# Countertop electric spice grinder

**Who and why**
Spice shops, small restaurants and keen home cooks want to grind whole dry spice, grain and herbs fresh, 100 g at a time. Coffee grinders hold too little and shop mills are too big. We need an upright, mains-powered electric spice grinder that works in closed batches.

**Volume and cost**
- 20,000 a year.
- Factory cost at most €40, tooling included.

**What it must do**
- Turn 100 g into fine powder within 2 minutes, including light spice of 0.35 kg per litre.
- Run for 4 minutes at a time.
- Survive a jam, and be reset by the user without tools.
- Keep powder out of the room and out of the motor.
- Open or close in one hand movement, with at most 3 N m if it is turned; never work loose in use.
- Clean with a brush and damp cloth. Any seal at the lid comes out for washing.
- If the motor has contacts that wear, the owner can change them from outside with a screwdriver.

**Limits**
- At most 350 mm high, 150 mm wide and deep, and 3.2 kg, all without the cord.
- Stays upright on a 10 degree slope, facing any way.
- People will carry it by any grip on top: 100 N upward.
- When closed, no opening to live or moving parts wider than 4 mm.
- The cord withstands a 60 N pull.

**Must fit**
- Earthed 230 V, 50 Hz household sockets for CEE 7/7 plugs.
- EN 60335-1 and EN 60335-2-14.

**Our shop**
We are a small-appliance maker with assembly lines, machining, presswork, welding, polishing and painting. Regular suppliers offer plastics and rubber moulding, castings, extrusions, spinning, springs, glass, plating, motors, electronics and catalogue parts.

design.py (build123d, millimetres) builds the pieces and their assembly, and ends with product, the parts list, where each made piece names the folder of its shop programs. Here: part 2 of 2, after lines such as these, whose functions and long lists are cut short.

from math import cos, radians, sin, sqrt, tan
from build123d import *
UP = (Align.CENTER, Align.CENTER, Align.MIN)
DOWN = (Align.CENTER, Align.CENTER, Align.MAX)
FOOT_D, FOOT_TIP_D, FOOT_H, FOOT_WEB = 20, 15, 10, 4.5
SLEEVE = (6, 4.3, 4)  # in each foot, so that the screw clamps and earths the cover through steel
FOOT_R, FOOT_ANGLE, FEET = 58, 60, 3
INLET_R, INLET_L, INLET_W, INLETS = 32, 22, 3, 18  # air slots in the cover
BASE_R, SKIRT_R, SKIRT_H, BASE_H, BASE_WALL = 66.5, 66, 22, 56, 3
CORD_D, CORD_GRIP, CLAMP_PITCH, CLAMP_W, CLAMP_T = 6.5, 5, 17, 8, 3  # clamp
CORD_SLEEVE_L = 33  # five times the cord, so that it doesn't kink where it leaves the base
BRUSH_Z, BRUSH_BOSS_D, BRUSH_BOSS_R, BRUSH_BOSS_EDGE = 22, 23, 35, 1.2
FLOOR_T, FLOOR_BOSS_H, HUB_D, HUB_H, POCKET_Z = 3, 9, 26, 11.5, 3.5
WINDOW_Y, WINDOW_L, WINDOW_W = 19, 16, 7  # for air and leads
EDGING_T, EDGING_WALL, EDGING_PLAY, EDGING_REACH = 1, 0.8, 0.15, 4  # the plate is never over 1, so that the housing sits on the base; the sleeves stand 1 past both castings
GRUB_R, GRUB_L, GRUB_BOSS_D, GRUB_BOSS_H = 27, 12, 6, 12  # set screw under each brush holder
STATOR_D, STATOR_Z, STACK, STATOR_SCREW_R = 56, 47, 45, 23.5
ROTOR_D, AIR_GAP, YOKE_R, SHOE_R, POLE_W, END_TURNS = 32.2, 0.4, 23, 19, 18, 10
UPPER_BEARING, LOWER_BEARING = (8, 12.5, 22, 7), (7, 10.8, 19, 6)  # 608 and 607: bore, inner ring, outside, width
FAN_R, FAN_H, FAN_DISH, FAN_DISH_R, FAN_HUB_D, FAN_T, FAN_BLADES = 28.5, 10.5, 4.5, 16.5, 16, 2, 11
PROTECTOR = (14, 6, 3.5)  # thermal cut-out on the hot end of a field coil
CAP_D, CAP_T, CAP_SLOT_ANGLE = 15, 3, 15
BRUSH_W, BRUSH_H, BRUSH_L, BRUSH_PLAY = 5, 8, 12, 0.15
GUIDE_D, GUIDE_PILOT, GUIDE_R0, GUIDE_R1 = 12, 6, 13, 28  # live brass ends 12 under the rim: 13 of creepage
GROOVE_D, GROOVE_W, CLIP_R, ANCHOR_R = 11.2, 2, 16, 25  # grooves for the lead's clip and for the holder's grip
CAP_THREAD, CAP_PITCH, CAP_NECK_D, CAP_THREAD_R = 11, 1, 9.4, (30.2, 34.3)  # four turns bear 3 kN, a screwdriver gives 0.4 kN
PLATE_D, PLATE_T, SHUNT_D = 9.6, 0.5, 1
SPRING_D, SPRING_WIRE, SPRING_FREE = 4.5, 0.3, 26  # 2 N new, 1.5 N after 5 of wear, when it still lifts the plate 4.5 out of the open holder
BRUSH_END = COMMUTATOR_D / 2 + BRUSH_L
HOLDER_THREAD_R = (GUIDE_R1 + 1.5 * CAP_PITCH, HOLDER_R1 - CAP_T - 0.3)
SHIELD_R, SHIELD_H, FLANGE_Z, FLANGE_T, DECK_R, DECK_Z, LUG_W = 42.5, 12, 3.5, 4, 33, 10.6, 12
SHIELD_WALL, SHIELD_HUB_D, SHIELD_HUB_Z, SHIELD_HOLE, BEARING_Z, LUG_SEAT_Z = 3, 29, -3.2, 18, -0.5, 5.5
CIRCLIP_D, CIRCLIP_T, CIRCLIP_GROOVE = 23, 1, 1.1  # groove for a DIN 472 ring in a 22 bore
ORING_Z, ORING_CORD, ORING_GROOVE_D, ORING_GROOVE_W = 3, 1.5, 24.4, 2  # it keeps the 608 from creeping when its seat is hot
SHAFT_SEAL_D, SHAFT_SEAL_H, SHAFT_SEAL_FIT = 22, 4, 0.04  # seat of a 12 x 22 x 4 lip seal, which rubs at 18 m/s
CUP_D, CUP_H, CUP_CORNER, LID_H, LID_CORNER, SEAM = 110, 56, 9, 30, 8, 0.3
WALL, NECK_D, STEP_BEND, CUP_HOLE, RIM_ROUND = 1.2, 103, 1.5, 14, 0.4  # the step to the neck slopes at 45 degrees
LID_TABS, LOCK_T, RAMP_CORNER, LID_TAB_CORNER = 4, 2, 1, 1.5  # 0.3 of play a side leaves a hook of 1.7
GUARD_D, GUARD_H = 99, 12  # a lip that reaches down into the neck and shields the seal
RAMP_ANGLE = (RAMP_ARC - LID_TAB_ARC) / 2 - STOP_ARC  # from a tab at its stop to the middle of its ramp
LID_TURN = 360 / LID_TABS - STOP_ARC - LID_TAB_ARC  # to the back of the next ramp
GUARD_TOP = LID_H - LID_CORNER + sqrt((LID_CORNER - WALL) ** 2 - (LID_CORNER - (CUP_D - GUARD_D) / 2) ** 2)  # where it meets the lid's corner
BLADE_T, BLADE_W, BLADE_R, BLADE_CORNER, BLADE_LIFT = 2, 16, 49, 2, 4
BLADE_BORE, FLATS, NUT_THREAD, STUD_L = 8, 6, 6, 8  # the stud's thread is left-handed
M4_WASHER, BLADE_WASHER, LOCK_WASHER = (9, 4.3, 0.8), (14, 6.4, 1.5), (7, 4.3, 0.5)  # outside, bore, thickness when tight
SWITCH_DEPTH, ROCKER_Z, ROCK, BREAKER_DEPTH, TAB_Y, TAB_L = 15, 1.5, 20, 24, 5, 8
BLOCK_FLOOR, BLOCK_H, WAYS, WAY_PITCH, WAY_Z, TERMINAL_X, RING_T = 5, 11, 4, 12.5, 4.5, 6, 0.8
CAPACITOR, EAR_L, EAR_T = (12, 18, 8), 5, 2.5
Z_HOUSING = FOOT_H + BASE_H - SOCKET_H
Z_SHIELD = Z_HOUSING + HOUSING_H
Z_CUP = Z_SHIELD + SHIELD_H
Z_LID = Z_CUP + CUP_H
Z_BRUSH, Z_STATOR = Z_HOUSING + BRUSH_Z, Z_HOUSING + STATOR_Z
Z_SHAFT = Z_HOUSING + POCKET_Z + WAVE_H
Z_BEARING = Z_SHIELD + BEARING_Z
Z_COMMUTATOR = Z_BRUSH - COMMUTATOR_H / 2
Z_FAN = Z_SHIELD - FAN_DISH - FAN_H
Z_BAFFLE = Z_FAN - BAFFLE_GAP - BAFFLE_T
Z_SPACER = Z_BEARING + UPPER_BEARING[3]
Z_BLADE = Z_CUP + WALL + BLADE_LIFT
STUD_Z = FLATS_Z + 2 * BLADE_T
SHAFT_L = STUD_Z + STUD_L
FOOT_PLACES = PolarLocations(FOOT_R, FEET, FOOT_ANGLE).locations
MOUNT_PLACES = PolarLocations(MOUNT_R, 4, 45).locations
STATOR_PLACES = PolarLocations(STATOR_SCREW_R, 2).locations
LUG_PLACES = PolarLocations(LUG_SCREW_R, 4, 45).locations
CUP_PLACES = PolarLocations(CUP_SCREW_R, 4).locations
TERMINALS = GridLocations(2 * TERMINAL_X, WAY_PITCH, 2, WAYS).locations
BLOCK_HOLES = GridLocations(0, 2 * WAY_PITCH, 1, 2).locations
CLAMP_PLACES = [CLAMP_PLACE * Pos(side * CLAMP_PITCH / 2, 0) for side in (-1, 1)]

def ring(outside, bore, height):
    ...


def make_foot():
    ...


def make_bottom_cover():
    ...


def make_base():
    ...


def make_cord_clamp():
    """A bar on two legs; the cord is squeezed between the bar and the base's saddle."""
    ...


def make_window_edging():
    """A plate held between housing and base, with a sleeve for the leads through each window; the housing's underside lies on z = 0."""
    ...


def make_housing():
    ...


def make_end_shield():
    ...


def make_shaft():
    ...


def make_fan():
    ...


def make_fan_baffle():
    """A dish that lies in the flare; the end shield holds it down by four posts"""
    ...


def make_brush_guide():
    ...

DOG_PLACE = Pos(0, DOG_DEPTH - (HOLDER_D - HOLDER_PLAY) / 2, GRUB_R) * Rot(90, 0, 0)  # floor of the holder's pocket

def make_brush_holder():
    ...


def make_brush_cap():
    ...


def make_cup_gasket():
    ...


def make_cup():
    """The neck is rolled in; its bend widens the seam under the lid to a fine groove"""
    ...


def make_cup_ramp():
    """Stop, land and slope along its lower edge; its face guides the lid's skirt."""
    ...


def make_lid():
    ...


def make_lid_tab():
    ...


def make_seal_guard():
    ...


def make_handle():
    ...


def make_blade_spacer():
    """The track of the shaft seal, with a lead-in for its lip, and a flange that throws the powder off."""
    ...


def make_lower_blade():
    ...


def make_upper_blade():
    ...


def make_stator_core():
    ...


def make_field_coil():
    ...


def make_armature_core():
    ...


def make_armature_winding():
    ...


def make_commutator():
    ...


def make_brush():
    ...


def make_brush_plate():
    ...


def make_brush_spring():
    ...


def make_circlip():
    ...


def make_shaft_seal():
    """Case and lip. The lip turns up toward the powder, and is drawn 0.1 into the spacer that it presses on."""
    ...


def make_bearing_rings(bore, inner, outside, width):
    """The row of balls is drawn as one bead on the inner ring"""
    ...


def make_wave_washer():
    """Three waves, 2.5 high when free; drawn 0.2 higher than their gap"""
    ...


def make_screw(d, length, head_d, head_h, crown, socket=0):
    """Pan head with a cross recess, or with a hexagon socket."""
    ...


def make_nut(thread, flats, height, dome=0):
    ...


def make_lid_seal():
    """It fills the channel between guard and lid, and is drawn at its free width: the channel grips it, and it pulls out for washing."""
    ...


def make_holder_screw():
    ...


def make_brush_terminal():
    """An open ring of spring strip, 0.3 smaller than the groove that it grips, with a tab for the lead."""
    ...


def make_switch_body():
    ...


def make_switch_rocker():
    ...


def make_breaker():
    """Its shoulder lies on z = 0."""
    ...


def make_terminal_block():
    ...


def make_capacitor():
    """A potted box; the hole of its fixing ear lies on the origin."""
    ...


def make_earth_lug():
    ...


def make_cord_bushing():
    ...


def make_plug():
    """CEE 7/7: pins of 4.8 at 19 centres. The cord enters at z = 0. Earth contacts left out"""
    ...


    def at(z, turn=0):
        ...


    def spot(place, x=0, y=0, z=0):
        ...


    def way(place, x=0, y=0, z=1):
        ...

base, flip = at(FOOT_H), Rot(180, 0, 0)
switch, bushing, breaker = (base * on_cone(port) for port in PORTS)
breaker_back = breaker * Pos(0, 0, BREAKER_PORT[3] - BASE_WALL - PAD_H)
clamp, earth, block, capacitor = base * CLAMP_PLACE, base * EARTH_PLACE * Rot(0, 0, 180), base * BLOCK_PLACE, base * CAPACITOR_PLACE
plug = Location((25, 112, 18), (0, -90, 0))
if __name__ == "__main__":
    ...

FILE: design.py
    sides = [at(Z_BRUSH, turn) * Rot(90, 0, 0) for turn in (0, 180)]
    protector = at(Z_STATOR + STACK + END_TURNS) * Pos(0, -(SHOE_R + YOKE_R) / 2)
    clips = [side * at(CLIP_R, -90) for side in sides]
    upper_inner, upper_outer = make_bearing_rings(*UPPER_BEARING)
    seal_case, seal_lip = make_shaft_seal()
    lower_inner, lower_outer = make_bearing_rings(*LOWER_BEARING)
    foot, sleeve, washer, coil, terminal = make_foot(), ring(*SLEEVE), ring(*M4_WASHER), make_field_coil(), make_brush_terminal()
    lock, on_lock = ring(*LOCK_WASHER), at(LOCK_WASHER[2])
    foot_seats = [place * at(FOOT_H - SLEEVE[2]) * flip for place in FOOT_PLACES]
    base_seats = [place * at(Z_HOUSING - BASE_WALL) * flip for place in MOUNT_PLACES]
    stator_seats = [place * at(Z_STATOR + STACK) for place in STATOR_PLACES]
    shield_seats = [place * at(Z_SHIELD + LUG_SEAT_Z) for place in LUG_PLACES]
    holder, guide, brush, spring, plate, cap = make_brush_holder(), make_brush_guide(), make_brush(), make_brush_spring(), make_brush_plate(), make_brush_cap()
    pan_m4 = {length: make_screw(4, length, 8, 3.1, 1.6) for length in (8, 10, 12)}
    pan_m3 = {length: make_screw(3, length, 5.6, 2.4, 1.2) for length in (8, 12, 14)}
    cap_m4 = {length: make_screw(4, length, 7, 4, 0.4, 3) for length in (12, 90)}
    set_m3, grub = Cylinder(1.5, 6, align=DOWN) - extrude(RegularPolygon(0.75, 6, major_radius=False), -2), make_holder_screw()
    button_m4 = make_screw(4, 8, 7.6, 2.2, 1.9, 2.5)
    ramp, tab, locks = make_cup_ramp(), make_lid_tab(), [at(Z_LID, n * 360 / LID_TABS) for n in range(LID_TABS)]

    assembly = Compound(children=[
        base * make_base(),  # Base-1
        base * make_bottom_cover(),  # Bottom cover-1
        *[place * foot for place in FOOT_PLACES],  # Foot
        *[seat * flip * sleeve for seat in foot_seats],  # Foot sleeve
        *[seat * washer for seat in foot_seats],  # Foot washer
        *[seat * at(M4_WASHER[2]) * pan_m4[12] for seat in foot_seats],  # Foot screw
        switch * make_switch_body(),  # Switch body-1
        switch * at(ROCKER_Z) * Rot(ROCK / 2, 0, 0) * make_switch_rocker(),  # Switch rocker-1
        breaker_back * make_breaker(),  # Breaker-1
        breaker * make_nut(10, 14, 3),  # Breaker nut-1
        bushing * make_cord_bushing(),  # Cord bushing-1
        clamp * make_cord_clamp(),  # Cord clamp-1
        *[base * place * at(CORD_GRIP + CLAMP_T) * pan_m3[14] for place in CLAMP_PLACES],  # Clamp screw
        earth * make_earth_lug(),  # Earth lug-1
        earth * at(RING_T) * lock,  # Earth washer-1
        earth * at(RING_T) * on_lock * pan_m4[8],  # Earth screw-1
        block * make_terminal_block(),  # Terminal block-1
        *[block * place * at(BLOCK_FLOOR) * pan_m3[12] for place in BLOCK_HOLES],  # Block screw
        *[block * place * at(WAY_Z + 5.3) * set_m3 for place in TERMINALS],  # Terminal screw
        capacitor * make_capacitor(),  # Capacitor-1
        capacitor * at(EAR_T) * pan_m3[8],  # Capacitor screw-1
        plug * make_plug(),  # Plug-1
        at(Z_HOUSING) * make_window_edging(),  # Window edging-1
        at(Z_HOUSING) * make_housing(),  # Housing-1
        *[seat * lock for seat in base_seats],  # Base washer
        *[seat * on_lock * pan_m4[10] for seat in base_seats],  # Base screw
        at(Z_STATOR) * make_stator_core(),  # Stator core-1
        at(Z_STATOR) * coil,  # Front field coil-1
        at(Z_STATOR, 180) * coil,  # Rear field coil-1
        protector * Box(*PROTECTOR, align=UP),  # Thermal protector-1
        *[seat * lock for seat in stator_seats],  # Stator washer
        *[seat * on_lock * cap_m4[90] for seat in stator_seats],  # Stator screw
        *[side * holder for side in sides],  # Brush holder
        *[side * DOG_PLACE * at(GRUB_L) * grub for side in sides],  # Holder screw
        *[side * guide for side in sides],  # Brush guide
        *[clip * terminal for clip in clips],  # Brush terminal
        *[side * brush for side in sides],  # Brush
        *[side * at(BRUSH_END) * spring for side in sides],  # Brush spring
        *[side * at(GUIDE_R1) * plate for side in sides],  # Brush plate
        *[side * at(0, CAP_SLOT_ANGLE) * cap for side in sides],  # Brush cap
        at(Z_HOUSING + POCKET_Z) * make_wave_washer(),  # Wave washer-1
        at(Z_SHAFT) * lower_inner,  # Lower bearing inner ring-1
        at(Z_SHAFT) * lower_outer,  # Lower bearing outer ring-1
        at(Z_SHAFT) * make_shaft(),  # Shaft-1
        at(Z_COMMUTATOR) * make_commutator(),  # Commutator-1
        at(Z_STATOR) * make_armature_core(),  # Armature core-1
        at(Z_STATOR) * make_armature_winding(),  # Armature winding-1
        at(Z_BAFFLE) * make_fan_baffle(),  # Fan baffle-1
        at(Z_FAN) * make_fan(),  # Fan-1
        at(Z_BEARING - CIRCLIP_GROOVE) * make_circlip(),  # Circlip-1
        at(Z_SHIELD + ORING_Z) * Torus((UPPER_BEARING[2] + ORING_CORD) / 2, ORING_CORD / 2),  # Bearing O-ring-1
        at(Z_BEARING) * upper_inner,  # Upper bearing inner ring-1
        at(Z_BEARING) * upper_outer,  # Upper bearing outer ring-1
        at(Z_SHIELD) * make_end_shield(),  # End shield-1
        *[seat * lock for seat in shield_seats],  # Shield washer
        *[seat * on_lock * cap_m4[12] for seat in shield_seats],  # Shield screw
        at(Z_CUP - SHAFT_SEAL_H) * seal_case,  # Shaft seal case-1
        at(Z_CUP - SHAFT_SEAL_H) * seal_lip,  # Shaft seal lip-1
        at(Z_SHIELD + DECK_Z) * make_cup_gasket(),  # Cup gasket-1
        at(Z_CUP) * make_cup(),  # Cup-1
        *[place * at(0, RAMP_ANGLE) * ramp for place in locks],  # Cup ramp
        *[place * at(Z_CUP + WALL) * button_m4 for place in CUP_PLACES],  # Cup screw
        at(Z_SPACER) * make_blade_spacer(),  # Blade spacer-1
        at(Z_BLADE) * make_lower_blade(),  # Lower blade-1
        at(Z_BLADE + BLADE_T, 90) * make_upper_blade(),  # Upper blade-1
        at(Z_BLADE + 2 * BLADE_T) * ring(*BLADE_WASHER),  # Blade washer-1

        at(Z_BLADE + 2 * BLADE_T + BLADE_WASHER[2]) * make_nut(NUT_THREAD, 10, 4.8, 12),  # Blade nut-1
        at(Z_LID) * make_lid(),  # Lid-1
        *[place * tab for place in locks],  # Lid tab
        at(Z_LID + GUARD_TOP - GUARD_H) * make_seal_guard(),  # Seal guard-1
        at(Z_LID) * make_lid_seal(),  # Lid seal-1
        at(Z_LID + LID_H) * make_handle(),  # Handle-1
    ])

    def made(name, material, finish, **more):
        return {name: {"folder": name.lower().replace(" ", "_"), "material": material, "finish": finish, **more}}

    def bought(name, what, finish=None, **more):
        return {name: {"bought": what, **({"finish": finish} if finish else {}), **more}}

    def thread(male, d, pitch, z0, z1):
        return {"male": male, "d": d, "pitch": pitch, "from": [0, 0, z0], "to": [0, 0, z1]}

    def copies(name, count):
        return [f"{name}-{n + 1}" for n in range(count)]

    def put(names, come_from, travel):
        return {"put": [names] if isinstance(names, str) else names, "from": come_from, "travel": travel}

    def lead(colour, *points, d=2):
        return {"d": d, "finish": f"{colour} plastic", "through": [["frame", *point] for point in points]}

    def end(place, x, y, z, *heading):
        return spot(place, x, y, z), way(place, *heading)

    def into_block(from_x, y):
        return [end(block, from_x * x, y, WAY_Z, -from_x, 0, 0) for x in (10.5, 2)]

    def down_to_block(side, x, from_x, y):
        """Through the floor's window to the block's inner side, or over the block to its outer side."""
        over = [end(block, -6, y, -6, 1, 0, 0)] if from_x > 0 else []
        return [*[end(side, x, z - BRUSH_Z, WINDOW_Y, 0, -1, 0) for z in (EDGING_REACH, -EDGING_REACH)], *over, end(block, 16 * from_x, y, -1, 0, 0, 1), *into_block(from_x, y)]

    ABOVE, BELOW = [0, 0, 1], [0, 0, -1]
    MOTOR = "frameless universal motor 230 V 650 W 28000 rpm: wound stator with self-holding thermal protector 130 C, armature wound on the maker's shaft, cores of insulated 0.5 mm laminations"
    BRUSH = f"carbon brush {BRUSH_W} x {BRUSH_H} x {BRUSH_L} with shunt, end plate and spring {SPRING_D} x {SPRING_WIRE}, free length {SPRING_FREE}, 0.095 N/mm"
    SHAFT_SEAL = "PTFE lip shaft seal 12 x 22 x 4 in a stainless case, food grade, runs dry to 30 m/s"
    LOCK = "ribbed lock washer DIN 9250, 4.3 x 7 x 0.5"
    SWITCH = "round rocker switch 250 V 6 A, 20 mm hole"
    cord_end, coil_end = (0, -8, CORD_GRIP / 2), STATOR_Z - END_TURNS - BRUSH_Z
    lid_free, lid_lift = 60, 40  # the tabs stand between the ramps; the lid is clear of the neck
    neutral, rear_link, front_link, live = ((n - (WAYS - 1) / 2) * WAY_PITCH for n in range(WAYS))
    front, rear = sides
    switch_tab, breaker_tab = -SWITCH_DEPTH - TAB_L, -BREAKER_DEPTH - TAB_L

    product = {
        "name": "Electric spice grinder",
        "yearly": 20000,
        "pieces": {
            **made("Base", "aluminium A380", "polished aluminium"),
            **made("Bottom cover", "galvanised steel DX51D", "zinc steel"),
            **made("Foot", "rubber NBR", "black rubber"),
            **made("Cord clamp", "PA6 V0", "white plastic"),
            **made("Window edging", "PA6 V0", "white plastic"),
            **made("Housing", "aluminium A380", "#c6c5bd paint"),
            **made("End shield", "aluminium A380", "aluminium"),

            **made("Shaft", "stainless steel 420", "stainless steel", threads=[thread(True, NUT_THREAD, 1, STUD_Z + 1.5, SHAFT_L)]),
            **made("Fan", "PA6-GF30 V0", "black plastic"),
            **made("Fan baffle", "PA6-GF30 V0", "black plastic"),
            **made("Brush guide", "brass C360", "brass"),
            **made("Brush holder", "bakelite", "black plastic", threads=[thread(False, CAP_THREAD, CAP_PITCH, *HOLDER_THREAD_R)]),
            **made("Brush cap", "bakelite", "#2b2b2d plastic", threads=[thread(True, CAP_THREAD, CAP_PITCH, *CAP_THREAD_R)]),
            **made("Cup gasket", "foam", "black foam"),  # EPDM sponge
            # cup, lid and handle are mirror polished, not plated: "chrome" is their look
            **made("Cup", "stainless steel 304", "chrome"),
            **made("Lid", "stainless steel 304", "chrome"),
            **made("Handle", "stainless steel 304", "chrome"),
            **made("Cup ramp", "stainless steel 304", "stainless steel"),
            **made("Lid tab", "stainless steel 304", "stainless steel"),
            **made("Seal guard", "stainless steel 304", "stainless steel"),
            **made("Blade spacer", "stainless steel 420", "stainless steel"),
            **made("Lower blade", "stainless steel 420", "stainless steel"),
            **made("Upper blade", "stainless steel 420", "stainless steel"),
            **bought("Stator core", MOTOR, "dark grey steel", material="electrical steel M400-50A", grams=420),
            **bought("Front field coil", MOTOR, "copper", material="copper", grams=45),
            **bought("Rear field coil", MOTOR, "copper", material="copper", grams=45),
            **bought("Thermal protector", MOTOR, "white plastic", material="PBT-GF30 V0", grams=1),
            **bought("Armature core", MOTOR, "steel", material="electrical steel M400-50A", grams=185),
            **bought("Armature winding", MOTOR, "copper", material="copper", grams=85),
            **bought("Commutator", MOTOR, "copper", material="copper", grams=22),
            **bought("Brush", BRUSH, "#303030 carbon", material="carbon", grams=1),
            **bought("Brush spring", BRUSH, "stainless steel", material="stainless spring steel 301"),
            **bought("Brush plate", BRUSH, "brass", material="brass C260"),
            **bought("Brush terminal", "spring clip terminal for a 12 mm brush guide, crimped on a 120 mm lead", "brass", material="phosphor bronze", flexible=True),
            # low-friction dust seals, which bear 28,000 rpm
            **bought("Upper bearing inner ring", "BEARING 608-2RSL C3", "steel", material="bearing steel 100Cr6"),
            **bought("Upper bearing outer ring", "BEARING 608-2RSL C3", "steel", material="bearing steel 100Cr6"),
            **bought("Lower bearing inner ring", "BEARING 607-2RSL C3", "steel", material="bearing steel 100Cr6"),
            **bought("Lower bearing outer ring", "BEARING 607-2RSL C3", "steel", material="bearing steel 100Cr6"),
            **bought("Circlip", "internal circlip DIN 472 22 x 1", "blackened steel", material="spring steel", flexible=True),
            **bought("Bearing O-ring", "ORING 22x1.5", "black rubber", material="rubber FKM"),
            **bought("Wave washer", "wave spring washer 14.4 x 18.4 x 0.25 for a 19 mm bearing seat, 2.5 high, 35 N at 1.5", "blackened steel", material="spring steel", flexible=True),
            **bought("Shaft seal case", SHAFT_SEAL, "stainless steel", material="stainless steel 304", grams=4),
            **bought("Shaft seal lip", SHAFT_SEAL, "white plastic", material="PTFE", flexible=True),
            **bought("Lid seal", "soft closed-cell silicone sponge profile 4.7 x 7.5, skinned, food grade, vulcanised to an endless ring", "white foam", material="foam"),
            **bought("Switch body", SWITCH, "black plastic", material="PA6", grams=4),
            **bought("Switch rocker", SWITCH, "#d8201c plastic", material="PC", grams=1),
            **bought("Breaker", "thermal circuit breaker 250 V 4 A, push to reset, M10 bush", "black plastic", material="bakelite", grams=14, threads=[thread(True, 10, 1, 0, 9)]),
            **bought("Breaker nut", "panel nut M10 x 1", "black plastic", material="PA6", threads=[thread(False, 10, 1, 0, 3)]),
            **bought("Terminal block", "screw terminal block, 4 ways, 450 V 10 A", "white plastic", material="PA6", grams=10,
                     threads=[{**thread(False, 3, 0.5, 0, 0), "from": spot(p, z=WAY_Z), "to": spot(p, z=BLOCK_H)} for p in TERMINALS]),
            **bought("Terminal screw", "ISO4026 M3x6"),  # they come with the block, and press its brass sleeves, which are not drawn
            **bought("Capacitor", "X2 suppression capacitor 0.1 uF 275 V with fixing ear and insulated leads", "yellow plastic", material="PBT-GF30 V0", grams=4),
            **bought("Earth lug", "crimp ring terminal M4", "brass", material="brass"),
            **bought("Cord bushing", "snap-in cord grommet with flexible bend sleeve, for a 10 mm hole", "#b8433c rubber", material="TPE"),
            **bought("Plug", "earthed mains plug CEE 7/7, moulded on a cord 3 x 0.75 mm2", "black plastic", material="PVC", grams=45),
            **bought("Foot sleeve", "spacer sleeve 4.3 x 6 x 4", "zinc steel", material="steel"),
            **bought("Foot washer", "ISO7089 M4"),
            **bought("Foot screw", "ISO7045 M4x12 with locking patch"),
            **bought("Base screw", "ISO7045 M4x10"),
            **bought("Clamp screw", "ISO7045 M3x14 with locking patch"),
            **bought("Block screw", "ISO7045 M3x12 with locking patch"),
            **bought("Capacitor screw", "ISO7045 M3x8 with locking patch"),
            **bought("Earth screw", "ISO7045 M4x8"),
            **bought("Holder screw", "dog point set screw ISO 4028 M3x12 with locking patch", "blackened steel", material="steel", threads=[thread(True, 3, 0.5, 0, 1.75 - GRUB_L)]),
            **bought("Stator screw", "ISO4762 M4x90"),
            **bought("Shield screw", "ISO4762 M4x12"),
            # their ribs bite into bare metal, and carry the earth from the base's stud to housing, stator and end shield
            **{f"{name} washer": {"bought": LOCK, "finish": "zinc steel", "material": "spring steel"} for name in ("Earth", "Base", "Stator", "Shield")},
            **bought("Cup screw", "ISO7380 M4x8 with locking patch", "stainless steel", material="stainless steel 304"),
            **bought("Blade washer", "conical spring washer DIN 6796, 6.4 x 14 x 1.5", "stainless steel", material="stainless steel 301"),
            **bought("Blade nut", "DIN1587 M6 left-hand", "stainless steel", material="stainless steel 304"),
        },
        "bodies": {
            "frame": ["Base-1"],
            "rotor": ["Shaft-1", "Armature core-1", "Armature winding-1", "Commutator-1", "Fan-1", "Upper bearing inner ring-1", "Lower bearing inner ring-1",
                      "Blade spacer-1", "Lower blade-1", "Upper blade-1", "Blade washer-1", "Blade nut-1"],
            "lid": ["Lid-1", "Lid seal-1", "Handle-1", "Seal guard-1", *copies("Lid tab", LID_TABS)],
            "rocker": ["Switch rocker-1"],
        },
        "joins": [
            ["Handle-1", "Lid-1", "weld"],  # projection welds
            ["Seal guard-1", "Lid-1", "weld"],  # laser welded all round from the chamber's side, so that no crevice is left
            # two laser stitches through each lap, in a jig: no bead stands on the edges that run
            *[[name, "Lid-1", "weld"] for name in copies("Lid tab", LID_TABS)],
            *[[name, "Cup-1", "weld"] for name in copies("Cup ramp", LID_TABS)],
            ["Lid seal-1", "Seal guard-1", "press"],
            *[[name, "Shaft-1", "press"] for name in ("Armature core-1", "Commutator-1", "Fan-1", "Upper bearing inner ring-1", "Lower bearing inner ring-1")],
            *[[f"Brush holder-{n}", f"Brush guide-{n}", "overmould"] for n in (1, 2)],
            *[[f"Brush terminal-{n}", f"Brush guide-{n}", "solder"] for n in (1, 2)],  # clipped into its groove and soft soldered, on the bench
            *[[name, "End shield-1", "press"] for name in ("Upper bearing outer ring-1", "Shaft seal case-1")],
            ["Circlip-1", "End shield-1", "snap"],
            ["Switch body-1", "Base-1", "snap"],
            ["Cord bushing-1", "Base-1", "snap"],
        ],
        "joints": [
            # no switch ties the lid to the motor yet: before release, opening the lid must cut and brake it
            # the rotor turns clockwise from above: the swirl presses the lid against its stops, and drag tightens the left-hand nut
            {"name": "spin", "type": "hinge", "on": "frame", "moves": "rotor", "at": [0, 0, Z_BEARING], "axis": BELOW},
            {"name": "lid", "type": "turn-slide", "on": "frame", "moves": "lid", "at": [0, 0, Z_LID], "axis": ABOVE, "range": {"turn": [0, LID_TURN], "slide": [0, lid_lift]},
             "after": {"lid.turn": lid_free}, "comes_out": True, "holds_by": ["Lid seal-1", "Cup-1"]},
            {"name": "switch", "type": "hinge", "on": "frame", "moves": "rocker", "at": spot(switch, z=ROCKER_Z), "axis": way(switch, -1, 0, 0), "range": [0, ROCK],
             "holds_by": ["Switch rocker-1", "Switch body-1"]},
        ],
        "stops": [{"joint": "lid.turn", "at": angle, "between": ["Lid tab-1", f"Cup ramp-{n}"]} for n, angle in ((1, 0), (2, LID_TURN))],
        "springs": [{"copy": f"Brush spring-{n + 1}", "from": ["frame", spot(side, z=BRUSH_END)], "to": ["frame", spot(side, z=GUIDE_R1)]} for n, side in enumerate(sides)],
        "cables": [
            # mains cord, 1.2 m long and drawn short
            {"d": CORD_D, "finish": "black rubber", "through": [["frame", *point] for point in (
                end(clamp, *cord_end, 0, 1, 0), end(clamp, 0, 4, CORD_GRIP / 2, 0, 1, 0), end(bushing, 0, 0, -6, 0, 0, 1), end(bushing, 0, 0, CORD_SLEEVE_L, 0, 0, 1),
                ([106, 12, 81], [0.1, 1, -0.05]),
                ([78, 80, 46], [-0.55, 0.6, -0.55]), end(plug, 0, 0, 0, 0, 0, 1))]},
            # live: cord, breaker, switch, terminal block; the insulated flag receptacles on the tabs are not drawn
            lead("brown", end(clamp, *cord_end, 0, -1, 0), end(breaker_back, 0, -TAB_Y, breaker_tab, 0, 0, 1)),
            lead("brown", end(breaker_back, 0, TAB_Y, breaker_tab, 0, 0, -1), end(switch, 0, TAB_Y, switch_tab, 0, 0, 1)),
            lead("brown", end(switch, 0, -TAB_Y, switch_tab, 0, 0, -1), end(block, 8, live + 7, 14, 1, -0.3, 0), *into_block(1, live)),
            # neutral, and earth: its slack loop makes it the last core to pull taut if the cord slips
            lead("blue", end(clamp, *cord_end, 0, -1, 0), end(block, 13, neutral - 9, 9, 0.6, 1, 0), *into_block(1, neutral)),
            lead("green", end(clamp, *cord_end, 0, -1, 0), end(earth, 0, -11, 17, 1, 0, 0.6), end(earth, 27, -4, 12, 0.3, 0.3, -1), end(earth, 13, 0, 1.5, -1, 0, 0)),
            # motor, in series: protector, field coil, brush, armature, brush, field coil. All its leads are sleeved, and meet in the block
            lead("white", end(protector, -PROTECTOR[0] / 2, -1.5, 2, -1, 0, 0), end(protector, -17, 8, 2, -0.6, 0.8, 0), end(front, -20.6, coil_end + STACK + END_TURNS, 6, 0, -1, 0),
                 end(front, -20.6, coil_end + 5, 6, 0, -1, 0), end(front, -13, -2, 16, 0, -1, 0), *down_to_block(front, -5, -1, live)),
            lead("white", end(protector, -PROTECTOR[0] / 2, 1.5, 2, -1, 0, 0), end(protector, -11, 3, -0.2, 0, 0, -1), d=1.5),
            lead("white", end(rear, -5, coil_end, 20.4, 0, -1, 0), end(rear, -13, -2, 16, 0, -1, 0), *down_to_block(rear, -5, -1, neutral)),
            *[lead("white", end(side, 5, coil_end, 20.4, 0, -1, 0), end(side, 13, -2, 17, 0, -1, 0), *down_to_block(side, 5.5, -1, y)) for side, y in zip(sides, (front_link, rear_link))],
            *[lead("white", end(clip, 0, GROOVE_D / 2 + 2.8, 0, 1, 0.3, 0), *down_to_block(side, 2.5, 1, y)) for side, clip, y in zip(sides, clips, (front_link, rear_link))],
            # capacitor, across the motor: each lead shares a twin ferrule with a field lead
            *[lead("yellow", end(capacitor, -EAR_L - CAPACITOR[0], side * 5, WAY_Z, -1, 0, 0), *into_block(-1, y), d=1.5) for side, y in ((-1, live), (1, neutral))],
            # shunts: as long as the free spring, and coiled up in it; drawn straight
            *[{**lead("", end(side, 0, 0, BRUSH_END, 0, 0, 1), end(side, 0, 0, GUIDE_R1 + PLATE_T, 0, 0, 1), d=SHUNT_D), "finish": "copper"} for side in sides],
        ],
        "order": [
            {"group": "shield", "steps": [
                {"put": ["End shield-1"]},
                put("Bearing O-ring-1", BELOW, 10),
                put(["Upper bearing inner ring-1", "Upper bearing outer ring-1"], BELOW, 12),
                put("Circlip-1", BELOW, 5)]},
            {"group": "rotor", "steps": [
                {"put": ["Shaft-1"]},
                # the shaft goes to the motor winder, who presses on core and commutator, winds and varnishes, and skims the commutator true to the journals
                put(["Armature core-1", "Armature winding-1"], BELOW, 105),
                put("Commutator-1", BELOW, 30),
                put("Fan-1", ABOVE, 50),  # then the rotor is balanced, to G6.3
                put("@shield", ABOVE, 35),  # pressed by the inner ring
                put(["Lower bearing inner ring-1", "Lower bearing outer ring-1"], BELOW, 10)]},
            # each holder is moulded round its guide, not pushed on
            *[{"group": f"holder {n}", "steps": [{"put": [f"Brush guide-{n}"]}, put(f"Brush holder-{n}", way(side), 30), put(f"Brush terminal-{n}", way(side, z=-1), 6)]}
              for n, side in enumerate(sides, 1)],
            {"group": "motor", "steps": [
                {"put": ["Housing-1"]},
                *[put(f"@holder {n + 1}", way(side), 30) for n, side in enumerate(sides)],  # lead first, and down through the floor's window
                put(copies("Holder screw", 2), BELOW, 18),
                put(["Stator core-1", "Front field coil-1", "Rear field coil-1", "Thermal protector-1"], ABOVE, 100),
                put(copies("Stator washer", 2), ABOVE, 40),
                put(copies("Stator screw", 2), ABOVE, 130),
                put("Wave washer-1", ABOVE, 130),
                put("Fan baffle-1", ABOVE, 25),
                put("@rotor", ABOVE, 130),
                put(copies("Shield washer", 4), ABOVE, 20),
                put(copies("Shield screw", 4), ABOVE, 20),
                *[put([f"{name}-{n}" for name in names], way(side), 35) for n, side in enumerate(sides, 1) for names in (("Brush", "Brush spring", "Brush plate"), ("Brush cap",))]]},
            {"group": "cup", "steps": [{"put": ["Cup-1"]}, put(copies("Cup ramp", LID_TABS), ABOVE, 25)]},
            {"group": "lid", "steps": [
                {"put": ["Lid-1"]},
                put("Handle-1", ABOVE, 10),
                put(copies("Lid tab", LID_TABS), BELOW, 12),
                put("Seal guard-1", BELOW, 35),
                put("Lid seal-1", BELOW, 35)]},
            {"group": "terminals", "steps": [{"put": ["Terminal block-1"]}, put(copies("Terminal screw", 2 * WAYS), BELOW, 10)]},
            {"put": ["Base-1"]},
            put(["Switch body-1", "Switch rocker-1"], way(switch), 30),
            put("Cord bushing-1", way(bushing), 10),
            put("Breaker-1", way(breaker, 0, 0, -1), 14),
            put("Breaker nut-1", way(breaker), 14),
            put("Window edging-1", ABOVE, 30),  # the motor's leads are drawn through it as the motor comes down
            put("@motor", ABOVE, 10),
            put(copies("Base washer", 4), BELOW, 60),
            put(copies("Base screw", 4), BELOW, 60),
            put("@terminals", BELOW, 35),
            put(copies("Block screw", 2), BELOW, 40),
            put("Capacitor-1", BELOW, 35),
            put("Capacitor screw-1", BELOW, 40),
            put("Plug-1", ABOVE, 10),
            put("Earth lug-1", BELOW, 30),
            put("Earth washer-1", BELOW, 30),
            put("Earth screw-1", BELOW, 40),
            put("Cord clamp-1", BELOW, 30),
            put(copies("Clamp screw", 2), BELOW, 40),
            put("Bottom cover-1", BELOW, 10),
            put(copies("Foot", FEET), BELOW, 10),
            put(copies("Foot sleeve", FEET), BELOW, 12),
            put(copies("Foot washer", FEET), BELOW, 10),
            put(copies("Foot screw", FEET), BELOW, 20),
            put(["Shaft seal case-1", "Shaft seal lip-1"], ABOVE, 25),
            put("Cup gasket-1", ABOVE, 25),
            put("@cup", ABOVE, 25),
            put(copies("Cup screw", 4), ABOVE, 90),
            *[put(f"{name}-1", ABOVE, 90) for name in ("Blade spacer", "Lower blade", "Upper blade", "Blade washer", "Blade nut")],
            {**put("@lid", ABOVE, lid_lift), "turn": {"at": [0, 0, Z_LID], "axis": ABOVE, "angle": lid_free}},
        ],
        "show": [
            {"move": {"switch": ROCK}, "seconds": 0.4},
            {"move": {"spin": 3600}, "seconds": 2.2, "steady": True},
            {"move": {"switch": 0, "spin": 3960}, "seconds": 0.5},
            {"move": {"lid.turn": lid_free}, "seconds": 0.7},
            {"move": {"lid.slide": lid_lift}, "seconds": 0.9},
            {"move": {"lid.slide": 0}, "seconds": 0.8},
            {"move": {"lid.turn": 0}, "seconds": 0.6},
        ],
        "spec": {
            "volts": 230, "watts": 650, "grams": 2800, "size": [None, None, 315],
            "loads": [{"on": "Handle-1", "newtons": 100, "way": ABOVE}, {"joint": "lid.turn", "newton_metres": 3}, {"joint": "spin", "newton_metres": 0.8}],
            "flows": [{"of": "air", "bar": 0.005, "in": [INLET_R, 0, FOOT_H + 6], "out": [FAN_R + 4, 0, Z_SHIELD - 4]}],
        },
    }
